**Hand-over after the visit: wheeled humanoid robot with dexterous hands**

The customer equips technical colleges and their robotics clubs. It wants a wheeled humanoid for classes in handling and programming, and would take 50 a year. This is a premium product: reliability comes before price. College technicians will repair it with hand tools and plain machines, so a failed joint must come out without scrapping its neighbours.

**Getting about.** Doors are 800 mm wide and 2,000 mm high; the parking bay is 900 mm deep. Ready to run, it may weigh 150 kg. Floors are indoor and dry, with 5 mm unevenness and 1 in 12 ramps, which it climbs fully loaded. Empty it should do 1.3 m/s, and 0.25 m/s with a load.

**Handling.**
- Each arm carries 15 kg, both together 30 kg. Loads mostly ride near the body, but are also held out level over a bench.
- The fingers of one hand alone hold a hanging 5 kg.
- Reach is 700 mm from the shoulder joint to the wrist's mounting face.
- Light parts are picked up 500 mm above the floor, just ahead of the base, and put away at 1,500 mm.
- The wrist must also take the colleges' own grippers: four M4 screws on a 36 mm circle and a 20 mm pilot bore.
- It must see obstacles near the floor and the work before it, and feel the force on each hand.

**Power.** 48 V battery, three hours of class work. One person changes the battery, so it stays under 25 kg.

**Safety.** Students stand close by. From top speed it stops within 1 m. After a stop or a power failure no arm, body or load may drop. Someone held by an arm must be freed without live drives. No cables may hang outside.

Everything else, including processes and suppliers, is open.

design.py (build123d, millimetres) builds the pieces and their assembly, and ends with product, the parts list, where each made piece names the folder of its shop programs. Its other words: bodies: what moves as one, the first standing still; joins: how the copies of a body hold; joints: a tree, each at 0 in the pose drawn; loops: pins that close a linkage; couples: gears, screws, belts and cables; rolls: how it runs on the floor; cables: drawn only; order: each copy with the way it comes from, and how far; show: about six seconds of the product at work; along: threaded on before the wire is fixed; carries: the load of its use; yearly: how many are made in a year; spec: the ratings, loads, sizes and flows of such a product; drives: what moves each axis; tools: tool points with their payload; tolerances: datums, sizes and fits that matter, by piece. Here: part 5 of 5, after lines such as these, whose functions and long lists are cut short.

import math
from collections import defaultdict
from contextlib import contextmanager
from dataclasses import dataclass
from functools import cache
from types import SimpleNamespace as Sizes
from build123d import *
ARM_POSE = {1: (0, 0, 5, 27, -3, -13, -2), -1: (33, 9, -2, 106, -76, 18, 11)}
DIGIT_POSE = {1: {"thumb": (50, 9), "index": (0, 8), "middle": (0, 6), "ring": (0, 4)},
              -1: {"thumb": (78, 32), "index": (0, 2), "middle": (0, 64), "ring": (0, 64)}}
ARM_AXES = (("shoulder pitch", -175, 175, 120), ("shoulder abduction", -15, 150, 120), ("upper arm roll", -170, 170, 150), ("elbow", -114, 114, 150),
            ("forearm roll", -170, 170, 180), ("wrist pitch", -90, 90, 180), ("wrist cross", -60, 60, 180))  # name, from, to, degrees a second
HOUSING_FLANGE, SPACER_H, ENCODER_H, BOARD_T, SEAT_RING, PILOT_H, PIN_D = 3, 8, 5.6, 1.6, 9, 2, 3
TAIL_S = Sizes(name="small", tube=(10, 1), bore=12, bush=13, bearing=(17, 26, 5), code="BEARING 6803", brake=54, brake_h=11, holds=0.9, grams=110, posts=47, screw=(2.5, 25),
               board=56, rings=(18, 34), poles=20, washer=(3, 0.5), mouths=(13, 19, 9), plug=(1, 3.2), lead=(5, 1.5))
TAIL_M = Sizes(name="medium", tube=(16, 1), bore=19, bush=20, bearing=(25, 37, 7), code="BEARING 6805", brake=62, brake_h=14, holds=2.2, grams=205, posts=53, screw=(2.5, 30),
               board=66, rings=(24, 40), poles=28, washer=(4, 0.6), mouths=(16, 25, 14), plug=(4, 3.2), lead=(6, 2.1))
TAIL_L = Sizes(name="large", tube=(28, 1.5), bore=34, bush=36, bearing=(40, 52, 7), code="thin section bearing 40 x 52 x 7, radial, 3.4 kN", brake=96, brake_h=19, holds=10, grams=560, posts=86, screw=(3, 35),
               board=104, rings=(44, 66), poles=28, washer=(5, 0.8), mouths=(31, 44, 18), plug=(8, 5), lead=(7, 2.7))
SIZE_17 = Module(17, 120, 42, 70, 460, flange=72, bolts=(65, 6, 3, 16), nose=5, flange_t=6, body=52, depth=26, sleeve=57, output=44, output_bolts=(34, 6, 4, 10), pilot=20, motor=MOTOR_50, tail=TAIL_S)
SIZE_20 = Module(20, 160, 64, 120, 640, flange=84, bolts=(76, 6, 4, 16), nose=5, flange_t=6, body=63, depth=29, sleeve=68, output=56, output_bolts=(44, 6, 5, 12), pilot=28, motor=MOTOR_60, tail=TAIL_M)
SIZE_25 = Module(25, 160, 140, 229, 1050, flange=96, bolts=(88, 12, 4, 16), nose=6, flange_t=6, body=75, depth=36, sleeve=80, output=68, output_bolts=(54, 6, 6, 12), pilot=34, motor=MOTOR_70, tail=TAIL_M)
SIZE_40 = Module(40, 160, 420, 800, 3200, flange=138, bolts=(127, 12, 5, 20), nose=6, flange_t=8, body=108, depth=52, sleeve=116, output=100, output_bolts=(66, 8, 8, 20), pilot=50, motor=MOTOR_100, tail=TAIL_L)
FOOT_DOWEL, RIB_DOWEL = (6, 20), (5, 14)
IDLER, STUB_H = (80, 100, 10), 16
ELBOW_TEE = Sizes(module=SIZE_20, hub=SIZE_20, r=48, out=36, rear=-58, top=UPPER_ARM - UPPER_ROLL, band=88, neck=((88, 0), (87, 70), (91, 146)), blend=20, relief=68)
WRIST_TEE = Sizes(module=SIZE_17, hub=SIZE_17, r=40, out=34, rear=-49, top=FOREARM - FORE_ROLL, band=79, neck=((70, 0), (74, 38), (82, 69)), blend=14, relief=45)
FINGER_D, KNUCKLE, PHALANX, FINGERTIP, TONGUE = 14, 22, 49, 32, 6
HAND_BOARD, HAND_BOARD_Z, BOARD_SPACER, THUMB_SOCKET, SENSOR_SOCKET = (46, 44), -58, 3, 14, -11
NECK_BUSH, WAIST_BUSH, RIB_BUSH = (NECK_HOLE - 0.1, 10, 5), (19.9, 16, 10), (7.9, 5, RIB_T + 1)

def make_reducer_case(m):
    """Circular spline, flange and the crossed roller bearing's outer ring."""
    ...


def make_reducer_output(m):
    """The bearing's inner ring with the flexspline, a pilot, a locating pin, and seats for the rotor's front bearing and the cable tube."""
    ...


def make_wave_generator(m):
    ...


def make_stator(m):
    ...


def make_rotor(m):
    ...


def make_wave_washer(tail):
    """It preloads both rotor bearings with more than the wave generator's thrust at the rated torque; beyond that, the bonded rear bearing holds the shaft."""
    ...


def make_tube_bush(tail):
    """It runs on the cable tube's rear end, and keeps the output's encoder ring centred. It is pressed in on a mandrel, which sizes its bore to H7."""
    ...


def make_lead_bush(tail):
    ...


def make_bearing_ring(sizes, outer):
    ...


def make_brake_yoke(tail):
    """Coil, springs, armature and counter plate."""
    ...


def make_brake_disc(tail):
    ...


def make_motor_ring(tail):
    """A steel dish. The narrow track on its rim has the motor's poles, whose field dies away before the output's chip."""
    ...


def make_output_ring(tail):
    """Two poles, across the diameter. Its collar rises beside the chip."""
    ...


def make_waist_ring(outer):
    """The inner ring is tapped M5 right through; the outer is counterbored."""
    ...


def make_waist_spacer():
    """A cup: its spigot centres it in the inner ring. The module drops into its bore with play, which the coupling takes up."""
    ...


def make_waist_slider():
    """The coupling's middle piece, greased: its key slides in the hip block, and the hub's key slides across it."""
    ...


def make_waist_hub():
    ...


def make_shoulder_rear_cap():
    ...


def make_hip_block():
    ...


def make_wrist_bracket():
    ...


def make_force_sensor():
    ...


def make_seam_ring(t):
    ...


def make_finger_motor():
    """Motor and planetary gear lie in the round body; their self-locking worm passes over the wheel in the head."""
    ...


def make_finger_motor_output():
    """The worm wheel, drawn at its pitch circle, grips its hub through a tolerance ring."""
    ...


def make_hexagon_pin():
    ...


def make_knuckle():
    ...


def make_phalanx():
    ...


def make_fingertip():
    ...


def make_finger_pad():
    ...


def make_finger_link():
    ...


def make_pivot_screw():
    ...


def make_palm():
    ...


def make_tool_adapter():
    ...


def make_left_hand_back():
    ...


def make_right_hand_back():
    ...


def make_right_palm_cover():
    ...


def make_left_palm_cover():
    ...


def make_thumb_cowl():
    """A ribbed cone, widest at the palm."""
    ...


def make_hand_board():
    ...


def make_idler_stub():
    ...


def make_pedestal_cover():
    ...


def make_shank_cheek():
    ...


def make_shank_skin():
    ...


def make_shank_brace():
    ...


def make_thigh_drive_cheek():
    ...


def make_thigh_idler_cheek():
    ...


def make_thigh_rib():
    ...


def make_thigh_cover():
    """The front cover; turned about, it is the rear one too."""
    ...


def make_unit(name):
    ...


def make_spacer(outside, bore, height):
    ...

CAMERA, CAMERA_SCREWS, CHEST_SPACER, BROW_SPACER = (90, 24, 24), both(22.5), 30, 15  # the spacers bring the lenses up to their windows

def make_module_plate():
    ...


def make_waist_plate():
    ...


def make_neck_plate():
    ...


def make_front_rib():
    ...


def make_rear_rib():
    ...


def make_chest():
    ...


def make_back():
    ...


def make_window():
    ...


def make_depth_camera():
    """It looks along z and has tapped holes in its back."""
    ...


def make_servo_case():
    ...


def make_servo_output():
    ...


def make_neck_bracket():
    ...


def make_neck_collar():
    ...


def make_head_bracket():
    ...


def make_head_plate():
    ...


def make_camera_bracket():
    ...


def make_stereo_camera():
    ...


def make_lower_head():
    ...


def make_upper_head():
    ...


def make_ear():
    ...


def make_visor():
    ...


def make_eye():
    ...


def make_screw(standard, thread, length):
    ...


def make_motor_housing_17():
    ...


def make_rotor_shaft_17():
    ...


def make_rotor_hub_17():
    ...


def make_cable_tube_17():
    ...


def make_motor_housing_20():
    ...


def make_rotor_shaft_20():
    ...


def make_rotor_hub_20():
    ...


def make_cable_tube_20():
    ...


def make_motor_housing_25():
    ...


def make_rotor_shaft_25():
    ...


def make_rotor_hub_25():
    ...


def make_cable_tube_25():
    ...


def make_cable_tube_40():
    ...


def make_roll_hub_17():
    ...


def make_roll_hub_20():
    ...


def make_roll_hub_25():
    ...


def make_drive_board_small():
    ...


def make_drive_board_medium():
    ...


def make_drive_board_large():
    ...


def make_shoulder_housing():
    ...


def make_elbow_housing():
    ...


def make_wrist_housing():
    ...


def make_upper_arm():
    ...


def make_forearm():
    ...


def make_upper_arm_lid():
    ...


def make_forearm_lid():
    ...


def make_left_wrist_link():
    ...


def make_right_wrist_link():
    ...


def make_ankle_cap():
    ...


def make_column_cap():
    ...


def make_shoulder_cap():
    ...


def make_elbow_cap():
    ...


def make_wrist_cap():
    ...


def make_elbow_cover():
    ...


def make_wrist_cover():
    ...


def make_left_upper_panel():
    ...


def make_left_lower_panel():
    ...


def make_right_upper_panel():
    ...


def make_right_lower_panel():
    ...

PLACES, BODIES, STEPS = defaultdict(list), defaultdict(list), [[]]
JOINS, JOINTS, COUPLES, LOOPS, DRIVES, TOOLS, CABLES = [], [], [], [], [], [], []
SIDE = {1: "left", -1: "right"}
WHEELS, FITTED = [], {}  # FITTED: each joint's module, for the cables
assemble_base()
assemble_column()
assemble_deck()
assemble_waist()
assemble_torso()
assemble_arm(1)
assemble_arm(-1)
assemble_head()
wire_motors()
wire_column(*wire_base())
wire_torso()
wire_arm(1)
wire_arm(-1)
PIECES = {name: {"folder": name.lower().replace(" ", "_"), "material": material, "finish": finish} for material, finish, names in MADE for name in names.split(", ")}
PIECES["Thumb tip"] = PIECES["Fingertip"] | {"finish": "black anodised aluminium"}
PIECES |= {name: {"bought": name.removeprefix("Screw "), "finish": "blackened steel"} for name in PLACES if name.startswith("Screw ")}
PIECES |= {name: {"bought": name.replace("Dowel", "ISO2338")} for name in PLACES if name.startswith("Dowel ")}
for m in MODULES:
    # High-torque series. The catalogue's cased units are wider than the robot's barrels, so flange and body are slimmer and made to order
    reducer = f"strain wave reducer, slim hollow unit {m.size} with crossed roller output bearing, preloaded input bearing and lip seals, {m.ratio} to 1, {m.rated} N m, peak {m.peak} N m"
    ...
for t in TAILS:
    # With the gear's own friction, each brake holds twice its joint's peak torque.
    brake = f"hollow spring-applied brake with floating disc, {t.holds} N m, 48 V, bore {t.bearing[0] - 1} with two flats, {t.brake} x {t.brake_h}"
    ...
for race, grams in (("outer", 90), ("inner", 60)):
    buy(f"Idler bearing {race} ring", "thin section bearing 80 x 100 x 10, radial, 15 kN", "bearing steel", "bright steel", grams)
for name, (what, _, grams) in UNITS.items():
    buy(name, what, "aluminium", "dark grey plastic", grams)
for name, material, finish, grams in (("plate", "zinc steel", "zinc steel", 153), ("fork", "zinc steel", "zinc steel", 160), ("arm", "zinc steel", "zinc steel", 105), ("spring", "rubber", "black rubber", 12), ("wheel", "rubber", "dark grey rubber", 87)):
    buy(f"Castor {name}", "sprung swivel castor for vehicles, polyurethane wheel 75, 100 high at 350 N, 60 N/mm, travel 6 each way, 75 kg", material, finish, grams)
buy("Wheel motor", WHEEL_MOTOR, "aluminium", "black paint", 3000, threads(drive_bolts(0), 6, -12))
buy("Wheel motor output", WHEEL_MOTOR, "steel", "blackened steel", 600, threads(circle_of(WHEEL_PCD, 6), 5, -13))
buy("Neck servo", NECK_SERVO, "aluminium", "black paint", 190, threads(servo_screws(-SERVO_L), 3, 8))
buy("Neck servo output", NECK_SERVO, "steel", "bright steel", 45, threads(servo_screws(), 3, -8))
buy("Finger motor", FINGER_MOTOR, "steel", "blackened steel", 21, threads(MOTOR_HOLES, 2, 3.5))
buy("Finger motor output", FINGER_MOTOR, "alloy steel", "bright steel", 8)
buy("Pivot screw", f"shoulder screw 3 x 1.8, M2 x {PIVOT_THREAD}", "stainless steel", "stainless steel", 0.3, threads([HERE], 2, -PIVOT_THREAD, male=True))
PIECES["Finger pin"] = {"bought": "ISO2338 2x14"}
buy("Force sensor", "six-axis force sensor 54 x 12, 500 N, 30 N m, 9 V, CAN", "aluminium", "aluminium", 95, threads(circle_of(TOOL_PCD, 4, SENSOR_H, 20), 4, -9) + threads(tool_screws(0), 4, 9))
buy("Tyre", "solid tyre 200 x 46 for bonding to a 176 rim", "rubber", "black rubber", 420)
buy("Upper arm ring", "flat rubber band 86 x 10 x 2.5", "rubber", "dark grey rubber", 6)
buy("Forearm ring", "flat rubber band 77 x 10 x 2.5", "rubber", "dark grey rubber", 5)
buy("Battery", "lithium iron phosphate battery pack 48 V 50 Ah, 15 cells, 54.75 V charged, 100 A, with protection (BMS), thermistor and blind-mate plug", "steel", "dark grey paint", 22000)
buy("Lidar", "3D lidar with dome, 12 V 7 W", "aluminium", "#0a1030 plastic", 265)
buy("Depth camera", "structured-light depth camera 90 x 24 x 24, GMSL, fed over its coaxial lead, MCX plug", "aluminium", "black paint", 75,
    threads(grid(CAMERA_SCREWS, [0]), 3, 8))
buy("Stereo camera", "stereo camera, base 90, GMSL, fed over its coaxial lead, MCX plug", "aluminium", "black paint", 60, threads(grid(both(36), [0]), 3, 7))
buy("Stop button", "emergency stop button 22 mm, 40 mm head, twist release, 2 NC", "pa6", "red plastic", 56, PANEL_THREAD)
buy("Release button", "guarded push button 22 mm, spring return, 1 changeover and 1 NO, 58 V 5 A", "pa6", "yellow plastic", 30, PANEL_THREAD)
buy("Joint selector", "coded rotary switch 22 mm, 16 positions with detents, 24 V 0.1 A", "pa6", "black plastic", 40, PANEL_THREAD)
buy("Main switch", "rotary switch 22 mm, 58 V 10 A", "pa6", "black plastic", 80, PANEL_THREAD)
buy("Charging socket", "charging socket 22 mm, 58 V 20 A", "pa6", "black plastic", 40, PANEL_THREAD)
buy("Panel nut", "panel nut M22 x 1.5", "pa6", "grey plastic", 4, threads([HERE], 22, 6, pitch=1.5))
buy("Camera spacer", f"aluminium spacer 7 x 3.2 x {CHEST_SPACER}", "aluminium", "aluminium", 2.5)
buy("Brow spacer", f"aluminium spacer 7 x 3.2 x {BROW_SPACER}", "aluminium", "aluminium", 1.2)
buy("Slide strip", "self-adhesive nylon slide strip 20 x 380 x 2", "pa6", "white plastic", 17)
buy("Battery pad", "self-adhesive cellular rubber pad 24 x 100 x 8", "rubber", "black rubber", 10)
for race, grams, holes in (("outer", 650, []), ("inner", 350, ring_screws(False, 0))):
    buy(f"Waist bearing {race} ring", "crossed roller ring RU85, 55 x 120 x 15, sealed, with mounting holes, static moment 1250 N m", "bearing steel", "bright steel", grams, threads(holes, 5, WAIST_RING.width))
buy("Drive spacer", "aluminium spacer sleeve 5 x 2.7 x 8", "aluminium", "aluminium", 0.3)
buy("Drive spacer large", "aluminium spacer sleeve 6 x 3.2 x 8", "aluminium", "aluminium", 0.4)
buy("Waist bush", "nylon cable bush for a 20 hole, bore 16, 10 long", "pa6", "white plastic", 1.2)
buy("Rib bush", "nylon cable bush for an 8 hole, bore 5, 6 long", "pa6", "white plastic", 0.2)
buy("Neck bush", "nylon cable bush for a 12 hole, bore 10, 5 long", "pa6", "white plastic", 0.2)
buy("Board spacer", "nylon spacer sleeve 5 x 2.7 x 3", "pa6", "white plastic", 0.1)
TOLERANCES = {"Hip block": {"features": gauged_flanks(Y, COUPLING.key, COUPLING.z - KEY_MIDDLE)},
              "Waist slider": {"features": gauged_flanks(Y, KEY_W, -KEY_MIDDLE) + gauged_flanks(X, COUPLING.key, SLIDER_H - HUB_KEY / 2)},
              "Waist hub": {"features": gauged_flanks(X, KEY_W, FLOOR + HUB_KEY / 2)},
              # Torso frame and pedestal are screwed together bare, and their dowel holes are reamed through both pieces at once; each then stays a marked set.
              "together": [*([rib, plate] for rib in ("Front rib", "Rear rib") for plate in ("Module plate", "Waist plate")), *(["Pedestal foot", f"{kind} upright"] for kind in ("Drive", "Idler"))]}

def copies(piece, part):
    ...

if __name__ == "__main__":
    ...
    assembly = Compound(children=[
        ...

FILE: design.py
        *copies("Rotor 40", make_rotor(SIZE_40)),  # Rotor 40
        *copies("Cable tube 40", make_cable_tube_40()),  # Cable tube 40
        *copies("Brake yoke large", make_brake_yoke(TAIL_L)),  # Brake yoke large
        *copies("Brake disc large", make_brake_disc(TAIL_L)),  # Brake disc large
        *copies("Motor encoder ring large", make_motor_ring(TAIL_L)),  # Motor encoder ring large
        *copies("Output encoder ring large", make_output_ring(TAIL_L)),  # Output encoder ring large
        *copies("Drive spacer large", make_spacer(6, 3.2, SPACER_H)),  # Drive spacer large
        *copies("Drive board large", make_drive_board_large()),  # Drive board large
        *copies("Idler bearing outer ring", make_bearing_ring(IDLER, outer=True)),  # Idler bearing outer ring
        *copies("Idler bearing inner ring", make_bearing_ring(IDLER, outer=False)),  # Idler bearing inner ring
        *copies("Idler stub", make_idler_stub()),  # Idler stub
        *copies("Pedestal cover", make_pedestal_cover()),  # Pedestal cover
        *copies("Shank cheek", make_shank_cheek()),  # Shank cheek
        *copies("Shank skin", make_shank_skin()),  # Shank skin
        *copies("Thigh drive cheek", make_thigh_drive_cheek()),  # Thigh drive cheek
        *copies("Thigh rib", make_thigh_rib()),  # Thigh rib
        *copies("Hip block", make_hip_block()),  # Hip block
        *copies("Thigh idler cheek", make_thigh_idler_cheek()),  # Thigh idler cheek
        *copies("Thigh cover", make_thigh_cover()),  # Thigh cover
        *copies("Column cap", make_column_cap()),  # Column cap
        *copies("Shank brace", make_shank_brace()),  # Shank brace
        *copies("Ankle cap", make_ankle_cap()),  # Ankle cap
        *copies("Front rib", make_front_rib()),  # Front rib
        *copies("Camera spacer", make_spacer(7, 3.2, CHEST_SPACER)),  # Camera spacer
        *copies("Brow spacer", make_spacer(7, 3.2, BROW_SPACER)),  # Brow spacer
        *copies("Depth camera", make_depth_camera()),  # Depth camera
        *copies("Module plate", make_module_plate()),  # Module plate
        *copies("Waist plate", make_waist_plate()),  # Waist plate
        *copies("Waist spacer", make_waist_spacer()),  # Waist spacer
        *copies("Waist slider", make_waist_slider()),  # Waist slider
        *copies("Waist hub", make_waist_hub()),  # Waist hub
        *copies("Waist bearing outer ring", make_waist_ring(outer=True)),  # Waist bearing outer ring
        *copies("Waist bearing inner ring", make_waist_ring(outer=False)),  # Waist bearing inner ring
        *copies("Neck plate", make_neck_plate()),  # Neck plate
        *copies("Waist bush", make_spacer(*WAIST_BUSH)),  # Waist bush
        *copies("Neck bush", make_spacer(*NECK_BUSH)),  # Neck bush
        *copies("Rib bush", make_spacer(*RIB_BUSH)),  # Rib bush
        *copies("Rear rib", make_rear_rib()),  # Rear rib
        *copies("Neck servo", make_servo_case()),  # Neck servo
        *copies("Neck servo output", make_servo_output()),  # Neck servo output
        *copies("Motor housing 25", make_motor_housing_25()),  # Motor housing 25
        *copies("Rotor bearing medium outer ring", make_bearing_ring(TAIL_M.bearing, outer=True)),  # Rotor bearing medium outer ring
        *copies("Rotor bearing medium inner ring", make_bearing_ring(TAIL_M.bearing, outer=False)),  # Rotor bearing medium inner ring
        *copies("Lead bush medium", make_lead_bush(TAIL_M)),  # Lead bush medium
        *copies("Tube bush medium", make_tube_bush(TAIL_M)),  # Tube bush medium
        *copies("Stator 25", make_stator(SIZE_25)),  # Stator 25
        *copies("Reducer case 25", make_reducer_case(SIZE_25)),  # Reducer case 25
        *copies("Reducer output 25", make_reducer_output(SIZE_25)),  # Reducer output 25
        *copies("Wave generator 25", make_wave_generator(SIZE_25)),  # Wave generator 25
        *copies("Wave washer 25", make_wave_washer(SIZE_25.tail)),  # Wave washer 25
        *copies("Input bearing 25 outer ring", make_bearing_ring(SIZE_25.tail.bearing, outer=True)),  # Input bearing 25 outer ring
        *copies("Input bearing 25 inner ring", make_bearing_ring(SIZE_25.tail.bearing, outer=False)),  # Input bearing 25 inner ring
        *copies("Rotor shaft 25", make_rotor_shaft_25()),  # Rotor shaft 25
        *copies("Rotor hub 25", make_rotor_hub_25()),  # Rotor hub 25
        *copies("Rotor 25", make_rotor(SIZE_25)),  # Rotor 25
        *copies("Cable tube 25", make_cable_tube_25()),  # Cable tube 25
        *copies("Brake yoke medium", make_brake_yoke(TAIL_M)),  # Brake yoke medium
        *copies("Brake disc medium", make_brake_disc(TAIL_M)),  # Brake disc medium
        *copies("Motor encoder ring medium", make_motor_ring(TAIL_M)),  # Motor encoder ring medium
        *copies("Output encoder ring medium", make_output_ring(TAIL_M)),  # Output encoder ring medium
        *copies("Drive spacer", make_spacer(5, 2.7, SPACER_H)),  # Drive spacer
        *copies("Drive board medium", make_drive_board_medium()),  # Drive board medium
        *copies("Roll hub 25", make_roll_hub_25()),  # Roll hub 25
        *copies("Computer", make_unit("Computer")),  # Computer
        *copies("Motion controller", make_unit("Motion controller")),  # Motion controller
        *copies("Speaker", make_unit("Speaker")),  # Speaker
        *copies("Shoulder housing", make_shoulder_housing()),  # Shoulder housing
        *copies("Chest", make_chest()),  # Chest
        *copies("Window", make_window()),  # Window
        *copies("Back", make_back()),  # Back
        *copies("Left lower panel", make_left_lower_panel()),  # Left lower panel
        *copies("Left upper panel", make_left_upper_panel()),  # Left upper panel
        *copies("Right lower panel", make_right_lower_panel()),  # Right lower panel
        *copies("Right upper panel", make_right_upper_panel()),  # Right upper panel
        *copies("Shoulder rear cap", make_shoulder_rear_cap()),  # Shoulder rear cap
        *copies("Upper arm", make_upper_arm()),  # Upper arm
        *copies("Upper arm lid", make_upper_arm_lid()),  # Upper arm lid
        *copies("Shoulder cap", make_shoulder_cap()),  # Shoulder cap
        *copies("Motor housing 20", make_motor_housing_20()),  # Motor housing 20
        *copies("Stator 20", make_stator(SIZE_20)),  # Stator 20
        *copies("Reducer case 20", make_reducer_case(SIZE_20)),  # Reducer case 20
        *copies("Reducer output 20", make_reducer_output(SIZE_20)),  # Reducer output 20
        *copies("Wave generator 20", make_wave_generator(SIZE_20)),  # Wave generator 20
        *copies("Wave washer 20", make_wave_washer(SIZE_20.tail)),  # Wave washer 20
        *copies("Input bearing 20 outer ring", make_bearing_ring(SIZE_20.tail.bearing, outer=True)),  # Input bearing 20 outer ring
        *copies("Input bearing 20 inner ring", make_bearing_ring(SIZE_20.tail.bearing, outer=False)),  # Input bearing 20 inner ring

        *copies("Rotor shaft 20", make_rotor_shaft_20()),  # Rotor shaft 20
        *copies("Rotor hub 20", make_rotor_hub_20()),  # Rotor hub 20
        *copies("Rotor 20", make_rotor(SIZE_20)),  # Rotor 20
        *copies("Cable tube 20", make_cable_tube_20()),  # Cable tube 20
        *copies("Roll hub 20", make_roll_hub_20()),  # Roll hub 20
        *copies("Elbow housing", make_elbow_housing()),  # Elbow housing
        *copies("Upper arm ring", make_seam_ring(ELBOW_TEE)),  # Upper arm ring
        *copies("Elbow cap", make_elbow_cap()),  # Elbow cap
        *copies("Forearm", make_forearm()),  # Forearm
        *copies("Forearm lid", make_forearm_lid()),  # Forearm lid
        *copies("Elbow cover", make_elbow_cover()),  # Elbow cover
        *copies("Motor housing 17", make_motor_housing_17()),  # Motor housing 17
        *copies("Rotor bearing small outer ring", make_bearing_ring(TAIL_S.bearing, outer=True)),  # Rotor bearing small outer ring
        *copies("Rotor bearing small inner ring", make_bearing_ring(TAIL_S.bearing, outer=False)),  # Rotor bearing small inner ring
        *copies("Lead bush small", make_lead_bush(TAIL_S)),  # Lead bush small
        *copies("Tube bush small", make_tube_bush(TAIL_S)),  # Tube bush small
        *copies("Stator 17", make_stator(SIZE_17)),  # Stator 17
        *copies("Reducer case 17", make_reducer_case(SIZE_17)),  # Reducer case 17
        *copies("Reducer output 17", make_reducer_output(SIZE_17)),  # Reducer output 17
        *copies("Wave generator 17", make_wave_generator(SIZE_17)),  # Wave generator 17
        *copies("Wave washer 17", make_wave_washer(SIZE_17.tail)),  # Wave washer 17
        *copies("Input bearing 17 outer ring", make_bearing_ring(SIZE_17.tail.bearing, outer=True)),  # Input bearing 17 outer ring
        *copies("Input bearing 17 inner ring", make_bearing_ring(SIZE_17.tail.bearing, outer=False)),  # Input bearing 17 inner ring
        *copies("Rotor shaft 17", make_rotor_shaft_17()),  # Rotor shaft 17
        *copies("Rotor hub 17", make_rotor_hub_17()),  # Rotor hub 17
        *copies("Rotor 17", make_rotor(SIZE_17)),  # Rotor 17
        *copies("Cable tube 17", make_cable_tube_17()),  # Cable tube 17
        *copies("Brake yoke small", make_brake_yoke(TAIL_S)),  # Brake yoke small
        *copies("Brake disc small", make_brake_disc(TAIL_S)),  # Brake disc small
        *copies("Motor encoder ring small", make_motor_ring(TAIL_S)),  # Motor encoder ring small
        *copies("Output encoder ring small", make_output_ring(TAIL_S)),  # Output encoder ring small
        *copies("Drive board small", make_drive_board_small()),  # Drive board small
        *copies("Roll hub 17", make_roll_hub_17()),  # Roll hub 17
        *copies("Wrist housing", make_wrist_housing()),  # Wrist housing
        *copies("Forearm ring", make_seam_ring(WRIST_TEE)),  # Forearm ring
        *copies("Wrist cap", make_wrist_cap()),  # Wrist cap
        *copies("Left wrist link", make_left_wrist_link()),  # Left wrist link
        *copies("Wrist cover", make_wrist_cover()),  # Wrist cover
        *copies("Palm", make_palm()),  # Palm
        *copies("Tool adapter", make_tool_adapter()),  # Tool adapter
        *copies("Force sensor", make_force_sensor()),  # Force sensor
        *copies("Wrist bracket", make_wrist_bracket()),  # Wrist bracket
        *copies("Left palm cover", make_left_palm_cover()),  # Left palm cover
        *copies("Phalanx", make_phalanx()),  # Phalanx
        *copies("Finger motor", make_finger_motor()),  # Finger motor
        *copies("Finger motor output", make_finger_motor_output()),  # Finger motor output
        *copies("Knuckle", make_knuckle()),  # Knuckle
        *copies("Hexagon pin", make_hexagon_pin()),  # Hexagon pin
        *copies("Thumb tip", make_fingertip()),  # Thumb tip
        *copies("Finger pin", make_spacer(2, 0, FINGER_D)),  # Finger pin
        *copies("Dowel 6x20", make_spacer(FOOT_DOWEL[0], 0, FOOT_DOWEL[1])),  # Dowel 6x20
        *copies("Dowel 5x14", make_spacer(RIB_DOWEL[0], 0, RIB_DOWEL[1])),  # Dowel 5x14
        *copies("Finger pad", make_finger_pad()),  # Finger pad
        *copies("Finger link", make_finger_link()),  # Finger link
        *copies("Pivot screw", make_pivot_screw()),  # Pivot screw
        *copies("Thumb cowl", make_thumb_cowl()),  # Thumb cowl
        *copies("Fingertip", make_fingertip()),  # Fingertip
        *copies("Board spacer", make_spacer(5, 2.7, BOARD_SPACER)),  # Board spacer
        *copies("Hand board", make_hand_board()),  # Hand board
        *copies("Left hand back", make_left_hand_back()),  # Left hand back
        *copies("Right wrist link", make_right_wrist_link()),  # Right wrist link
        *copies("Right palm cover", make_right_palm_cover()),  # Right palm cover
        *copies("Right hand back", make_right_hand_back()),  # Right hand back
        *copies("Neck bracket", make_neck_bracket()),  # Neck bracket
        *copies("Head bracket", make_head_bracket()),  # Head bracket
        *copies("Neck collar", make_neck_collar()),  # Neck collar
        *copies("Head plate", make_head_plate()),  # Head plate
        *copies("Stereo camera", make_stereo_camera()),  # Stereo camera
        *copies("Camera bracket", make_camera_bracket()),  # Camera bracket
        *copies("Lower head", make_lower_head()),  # Lower head
        *copies("Upper head", make_upper_head()),  # Upper head
        *copies("Ear", make_ear()),  # Ear
        *copies("Visor", make_visor()),  # Visor
        *copies("Eye", make_eye()),  # Eye
        *copies("Screw ISO10642 M3x10", make_screw("ISO10642", 3, 10)),  # Screw ISO10642 M3x10
        *copies("Screw ISO10642 M4x12", make_screw("ISO10642", 4, 12)),  # Screw ISO10642 M4x12
        *copies("Screw ISO10642 M4x16", make_screw("ISO10642", 4, 16)),  # Screw ISO10642 M4x16
        *copies("Screw ISO10642 M5x16", make_screw("ISO10642", 5, 16)),  # Screw ISO10642 M5x16
        *copies("Screw ISO10642 M6x12", make_screw("ISO10642", 6, 12)),  # Screw ISO10642 M6x12
        *copies("Screw ISO4762 M2.5x25", make_screw("ISO4762", 2.5, 25)),  # Screw ISO4762 M2.5x25
        *copies("Screw ISO4762 M2.5x30", make_screw("ISO4762", 2.5, 30)),  # Screw ISO4762 M2.5x30
        *copies("Screw ISO4762 M3x10", make_screw("ISO4762", 3, 10)),  # Screw ISO4762 M3x10
        *copies("Screw ISO4762 M3x16", make_screw("ISO4762", 3, 16)),  # Screw ISO4762 M3x16
        *copies("Screw ISO4762 M3x25", make_screw("ISO4762", 3, 25)),  # Screw ISO4762 M3x25
        *copies("Screw ISO4762 M3x35", make_screw("ISO4762", 3, 35)),  # Screw ISO4762 M3x35
        *copies("Screw ISO4762 M3x40", make_screw("ISO4762", 3, 40)),  # Screw ISO4762 M3x40
        *copies("Screw ISO4762 M3x6", make_screw("ISO4762", 3, 6)),  # Screw ISO4762 M3x6
        *copies("Screw ISO4762 M3x8", make_screw("ISO4762", 3, 8)),  # Screw ISO4762 M3x8
        *copies("Screw ISO4762 M4x10", make_screw("ISO4762", 4, 10)),  # Screw ISO4762 M4x10
        *copies("Screw ISO4762 M4x16", make_screw("ISO4762", 4, 16)),  # Screw ISO4762 M4x16
        *copies("Screw ISO4762 M4x8", make_screw("ISO4762", 4, 8)),  # Screw ISO4762 M4x8
        *copies("Screw ISO4762 M5x12", make_screw("ISO4762", 5, 12)),  # Screw ISO4762 M5x12
        *copies("Screw ISO4762 M5x20", make_screw("ISO4762", 5, 20)),  # Screw ISO4762 M5x20
        *copies("Screw ISO4762 M5x25", make_screw("ISO4762", 5, 25)),  # Screw ISO4762 M5x25
        *copies("Screw ISO4762 M6x12", make_screw("ISO4762", 6, 12)),  # Screw ISO4762 M6x12
        *copies("Screw ISO4762 M6x16", make_screw("ISO4762", 6, 16)),  # Screw ISO4762 M6x16
        *copies("Screw ISO4762 M6x30", make_screw("ISO4762", 6, 30)),  # Screw ISO4762 M6x30
        *copies("Screw ISO4762 M8x20", make_screw("ISO4762", 8, 20)),  # Screw ISO4762 M8x20
        *copies("Screw ISO4762 M8x25", make_screw("ISO4762", 8, 25)),  # Screw ISO4762 M8x25
        *copies("Screw ISO7045 M2x4", make_screw("ISO7045", 2, 4)),  # Screw ISO7045 M2x4
        *copies("Screw ISO7380 M2.5x10", make_screw("ISO7380", 2.5, 10)),  # Screw ISO7380 M2.5x10
        *copies("Screw ISO7380 M2.5x8", make_screw("ISO7380", 2.5, 8)),  # Screw ISO7380 M2.5x8
        *copies("Screw ISO7380 M3x16", make_screw("ISO7380", 3, 16)),  # Screw ISO7380 M3x16
        *copies("Screw ISO7380 M3x8", make_screw("ISO7380", 3, 8)),  # Screw ISO7380 M3x8
        *copies("Screw ISO7380 M4x10", make_screw("ISO7380", 4, 10)),  # Screw ISO7380 M4x10
        *copies("Screw ISO7380 M5x16", make_screw("ISO7380", 5, 16)),  # Screw ISO7380 M5x16
        *copies("Screw ISO7380 M8x12", make_screw("ISO7380", 8, 12)),  # Screw ISO7380 M8x12
        *copies("Screw TAPPING 2.9x13", make_screw("TAPPING", 2.9, 13)),  # Screw TAPPING 2.9x13
        *copies("Screw TAPPING 2.9x16", make_screw("TAPPING", 2.9, 16)),  # Screw TAPPING 2.9x16
        *copies("Screw TAPPING 2.9x22", make_screw("TAPPING", 2.9, 22)),  # Screw TAPPING 2.9x22
        *copies("Screw TAPPING 2.9x9.5", make_screw("TAPPING", 2.9, 9.5)),  # Screw TAPPING 2.9x9.5
    ])


def arms(angles):
    return {f"{name} {axis[0]}": angle - pose for side, name in SIDE.items() for axis, angle, pose in zip(ARM_AXES, angles, ARM_POSE[side])}


def grasp(flex, spread):
    angles = {"thumb": (40 + flex / 2, flex / 2), "index": (spread, flex), "middle": (0, flex), "ring": (-spread, flex)}
    return {f"{name} {digit} {joint}": angle - pose for side, name in SIDE.items() for digit, poses in DIGIT_POSE[side].items()
            for joint, angle, pose in zip(("swing" if digit == "thumb" else "spread", "flex"), angles[digit], poses)}


REST = {joint: 0 for joint in (*arms(ARM_POSE[1]), *grasp(0, 0), "ankle", "knee", "hip", "waist", "neck yaw", "neck pitch")}
CROUCHED = REST | {"ankle": 33, "knee": 70, "hip": 50, "neck pitch": 20} | arms((50, 12, -10, 40, 0, 10, 10))
TURNED = REST | {"ankle": -8, "knee": 10, "hip": 18, "waist": 50, "neck yaw": 25}
OPEN, GRIP = grasp(6, 8), grasp(46, 0)

product = {
    "name": "Wheeled humanoid robot with dexterous hands",
    "yearly": 50,
    "pieces": PIECES,
    "bodies": dict(BODIES),
    "joins": JOINS,
    "joints": JOINTS,
    "loops": LOOPS,
    "couples": COUPLES,
    "drives": DRIVES,
    "tools": TOOLS,
    "tolerances": TOLERANCES,
    "rolls": {"along": [0, -1, 0], "wheels": WHEELS},
    # Plugs, ties, in-line fuses and the cable tubes' liners are not drawn
    # Rails. 48 V (15 cells, 54.75 V charged): the battery's socket feeds the fuse block: charging socket 20 A, main switch, converter and brakes 10 A, RESCUE 3 A, drives 80 A.
    #   The charging socket has two cores of 4 mm2: plus from the fuse block, minus from the battery's socket.
    #   The drives' branch, 16 mm2 out and back, passes two contactors in series to the distributor: trunk 40 A, column bus 30 A, wheel driver 30 A, chopper (57 V) 15 A.
    #   The motion controller fuses each arm and the waist at 20 A and the neck servos at 3 A; in-line fuses follow the elbow (10 A) and the wrist (3 A).
    #   It shares the battery's 4 kW among the joints. Shoulder, elbow and wrist lifting together at rated torque and speed take 18 A for about a second.
    #   24 V from the converter: safety relay and contactor coils; at 7.5 A through the trunk, motion controller and computer, whose fan is its own.
    #   12 V 3 A from the converter: lidar, speaker. Each camera has power and data on one coaxial lead. 9 V 3 A from each hand board: finger motors, force sensor.
    #   SAFE, 48 V 5 A, taken ahead of the contactors through the safety relay: every brake coil and every gate driver's enable.
    #   RESCUE, 48 V 3 A, passes neither contactor nor relay: from the fuse block, by the distributor's terminals, the trunk's thin core and the motion controller's, to the release button.
    #   The trunk's third lead carries 24 V, 12 V, SAFE, both stop channels, the base's CAN and the lidar's data; that of a bus, CAN and SAFE.
    # Drives. Each joint's motor, brake and thermistor plug into its own drive board, which reads both encoder rings from its underside.
    #   The output's ring gives the joint's angle, the motor's ring the angle for commutation; what each adds to the other's reading is calibrated out on the bench.
    #   Motor current, rated and peak, with its plug and cores: size 17, 5 and 8.3 A, two 6.5 A contacts, 0.75 mm2; size 20, 9.4 and 12 A, and
    #   size 25, 12 and 20 A, MR30, 1.5 mm2; size 40, 14.6 and 27 A, MR30, 2.5 mm2. An MR30 or XT30 bears 15 A for good and 30 A at peak, the column's XT60 twice that.
    #   The bus runs from board to board through the hollow shafts: ankle, knee, hip; waist; each arm, and on to its hand board.
    #   The free sockets of the hip's and the waist's boards take the end resistors.
    #   Each module leaves the bench with its onward lead threaded, plugged and tested. Each wheel motor, with brake and encoder, has one cable to the wheel driver.
    # Stop. Either stop button, on the torso's back and on the base, or the radio stop opens both channels of the safety relay. Its instant contact has the drives
    #   stop within 1 s, the base from 1.5 m/s in 0.75 m; after 1.5 s its delayed contacts open SAFE and drop both contactors, and every brake closes by its springs.
    #   The neck goes slack, and the fingers stay held by their worms. The wheel brakes give 260 N, twice what a ramp of 1 in 12 asks with the full load.
    # Release. While it is held, the release button changes the arms' SAFE line over to RESCUE, which wakes their boards (0.8 A in all) and feeds nothing back.
    #   Only the joint that the selector names opens its brake. The dead bus can't drive it, and its board shorts the windings above 10 degrees a second, so that no arm falls.
    # Tipping. The drive axle is the front edge of the support. From joint angles and wrist forces the controller keeps the centre of mass 200 or more behind it:
    #   with 30 kg on level arms the column sits back (ankle 10, knee 57, hip 52). That leaves 2.4 m/s2, 14 degrees and 39 J,
    #   against 1.6 m/s2 from the wheel brakes, and 7 J at the 0.3 m/s that it drives with a load.
    "cables": CABLES,
    "order": STEPS[0],
    "carries": [{"on": [tool["on"]], "newtons": 10 * tool["payload_kg"]} for tool in TOOLS],
    "show": [{"move": REST | {"roll": 350} | arms((10, 15, 0, 80, 0, 0, 0)) | OPEN, "seconds": 1.3},
             {"move": CROUCHED | OPEN, "seconds": 1.6},
             {"move": CROUCHED | GRIP, "seconds": 0.9},
             {"move": TURNED | arms((30, 12, -10, 80, 0, -15, 10)) | GRIP, "seconds": 1.6},
             {"move": TURNED | arms((55, 20, 0, 45, -20, -10, 0)) | OPEN, "seconds": 0.9},
             {"move": REST, "seconds": 1.3}],
    # As drawn it weighs 132 kg without cables, of which battery, gears, motors and the other bought parts are 75.
    "spec": {"grams": 115000, "volts": 48, "run_hours": 3},
}
